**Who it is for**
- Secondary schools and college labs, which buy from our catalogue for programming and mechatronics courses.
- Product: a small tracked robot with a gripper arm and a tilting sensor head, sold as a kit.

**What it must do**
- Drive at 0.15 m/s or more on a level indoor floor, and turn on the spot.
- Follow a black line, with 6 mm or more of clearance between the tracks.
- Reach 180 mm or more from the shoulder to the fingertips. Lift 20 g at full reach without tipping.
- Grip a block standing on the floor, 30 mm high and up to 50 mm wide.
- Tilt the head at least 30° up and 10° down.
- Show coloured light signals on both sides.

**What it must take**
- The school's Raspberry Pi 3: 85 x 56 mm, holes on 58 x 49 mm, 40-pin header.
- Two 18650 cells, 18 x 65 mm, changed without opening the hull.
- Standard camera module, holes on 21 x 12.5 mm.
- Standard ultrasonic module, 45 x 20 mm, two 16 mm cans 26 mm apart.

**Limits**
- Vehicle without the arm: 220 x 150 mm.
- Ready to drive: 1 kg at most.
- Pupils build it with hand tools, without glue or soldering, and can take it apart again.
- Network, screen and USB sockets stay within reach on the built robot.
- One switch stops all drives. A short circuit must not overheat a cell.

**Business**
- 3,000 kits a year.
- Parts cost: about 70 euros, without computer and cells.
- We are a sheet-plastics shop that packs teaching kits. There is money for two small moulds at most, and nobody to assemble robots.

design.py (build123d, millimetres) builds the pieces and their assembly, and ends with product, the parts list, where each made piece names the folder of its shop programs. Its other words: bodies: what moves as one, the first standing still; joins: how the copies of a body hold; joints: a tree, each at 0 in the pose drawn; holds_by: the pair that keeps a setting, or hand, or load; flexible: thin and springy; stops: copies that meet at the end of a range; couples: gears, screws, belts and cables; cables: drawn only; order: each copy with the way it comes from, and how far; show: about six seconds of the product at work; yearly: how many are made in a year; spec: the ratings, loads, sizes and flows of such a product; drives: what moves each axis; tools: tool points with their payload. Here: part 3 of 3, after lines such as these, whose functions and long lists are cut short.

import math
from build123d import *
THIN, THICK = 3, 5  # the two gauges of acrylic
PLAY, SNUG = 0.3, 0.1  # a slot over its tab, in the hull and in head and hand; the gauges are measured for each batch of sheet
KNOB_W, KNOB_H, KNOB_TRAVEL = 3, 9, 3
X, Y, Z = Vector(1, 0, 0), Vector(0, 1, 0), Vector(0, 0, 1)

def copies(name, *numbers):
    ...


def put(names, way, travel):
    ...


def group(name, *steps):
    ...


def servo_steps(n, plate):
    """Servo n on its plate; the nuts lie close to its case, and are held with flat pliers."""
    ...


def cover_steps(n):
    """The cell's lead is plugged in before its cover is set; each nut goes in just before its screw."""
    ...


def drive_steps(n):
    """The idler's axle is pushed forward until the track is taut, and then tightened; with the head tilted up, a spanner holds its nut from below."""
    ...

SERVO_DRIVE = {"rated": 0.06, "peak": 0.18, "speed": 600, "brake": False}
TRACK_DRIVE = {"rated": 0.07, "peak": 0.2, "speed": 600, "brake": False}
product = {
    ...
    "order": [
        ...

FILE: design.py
        group("palm", *servo_steps(4, "Palm-1"), put("Finger post-1", -Z, 10), put("Post screw-1", Z, 30), put("Horn-4", -Z, 12), put("Driven finger-1", -Z, 12),
              put(["Spline screw-4", "Horn screw-4"], -Z, 14), put("Idle finger-1", -Z, 12), put("Finger lock nut-1", -Z, 10)),
        group("hand plate", {"put": ["Hand plate-1"]}, put("Horn-3", Y, 8), put("Horn screw-3", -Y, 10)),
        group("hand", {"put": ["Hand cheek-2"]}, put("@hand plate", -X, 10), put("@palm", -X, 50), put(copies("Hand standoff", 1, 2), -X, 50), put(copies("Hand screw", 3, 4), X, 12),
              put("Hand cheek-1", -X, 10), put(copies("Hand screw", 1, 2), -X, 12)),
        group("deck", {"put": ["Deck-1"]}, put(["Main switch-1", "Switch knob-1"], -Z, 14), put(copies("Switch screw", 1, 2), Z, 12)),
        group("arm", {"put": ["Horn link-1"]}, put("@shoulder", -X, 10), put("@forearm", -X, 50), put([*copies("Spline screw", 1, 2), *copies("Horn screw", 1, 2)], X, 12),
              put("@pivot side", -X, 12), put("Forearm screw-1", -X, 18), put("@hand", -Y, 15), put("Spline screw-3", -Y, 80),
              put("@deck", -Z, 10), put("Upright nut-1", -X, 15), put("Upright nut-2", X, 15), put(copies("Upright screw", 1, 2), -Z, 16)),
        put("@arm", Z, 35),  # both sides are still open: the tabs are steered, and servos and switch plugged in, from there
        *cover_steps(2), *cover_steps(1),
        group("motors", {"put": ["Motor plate-1"]}, put(["Motor-1", "Motor shaft-1"], -Y, 10), put(["Motor-2", "Motor shaft-2"], -Y, 10),
              put(copies("Motor seat", 1, 2), -Y, 15), put(copies("Seat screw", 1, 2, 3, 4), -Y, 22), put(copies("Seat nut", 1, 2, 3, 4), Y, 8)),
        {"put": ["@motors"], "path": [[0, 0, THICK + PLAY], [0, 40, 0]]},  # their plug goes in through the right cover's window
        put(copies("Tail nut", 1, 2), Y, 10), put("Tail screw-1", -X, 16), put("Tail screw-2", X, 16),
        *drive_steps(1), *drive_steps(2)],
    "show": [
        {"move": {"main switch": KNOB_TRAVEL}, "seconds": 0.3},
        {"move": {"right track": 360, "left track": 360, "head": -25}, "light": True, "seconds": 1},
        {"move": {"shoulder": 118, "elbow": -100, "claw": 115, "head": -12}, "seconds": 1.1},
        {"move": {"shoulder": 145, "elbow": -98, "claw": 35}, "seconds": 0.6},
        {"move": {"claw": -4}, "seconds": 0.5},
        {"move": {"shoulder": 118, "elbow": -100}, "seconds": 0.5},
        {"move": {"shoulder": 55, "elbow": -75, "wrist": 85, "head": 10}, "seconds": 0.9},
        {"move": {"right track": 720, "left track": 0, "wrist": -20}, "seconds": 0.8},
        {"move": {"shoulder": 0, "elbow": 0, "wrist": 0, "claw": 0, "head": 0}, "seconds": 0.8}],
    "spec": {"grams": 740, "volts": 7.4, "loads": [*[{"joint": joint, "newton_metres": SERVO_DRIVE["peak"]} for joint in ("shoulder", "elbow", "claw")],
                                                   *[{"joint": f"{side} track", "newton_metres": TRACK_DRIVE["peak"]} for side in ("right", "left")]]},
}
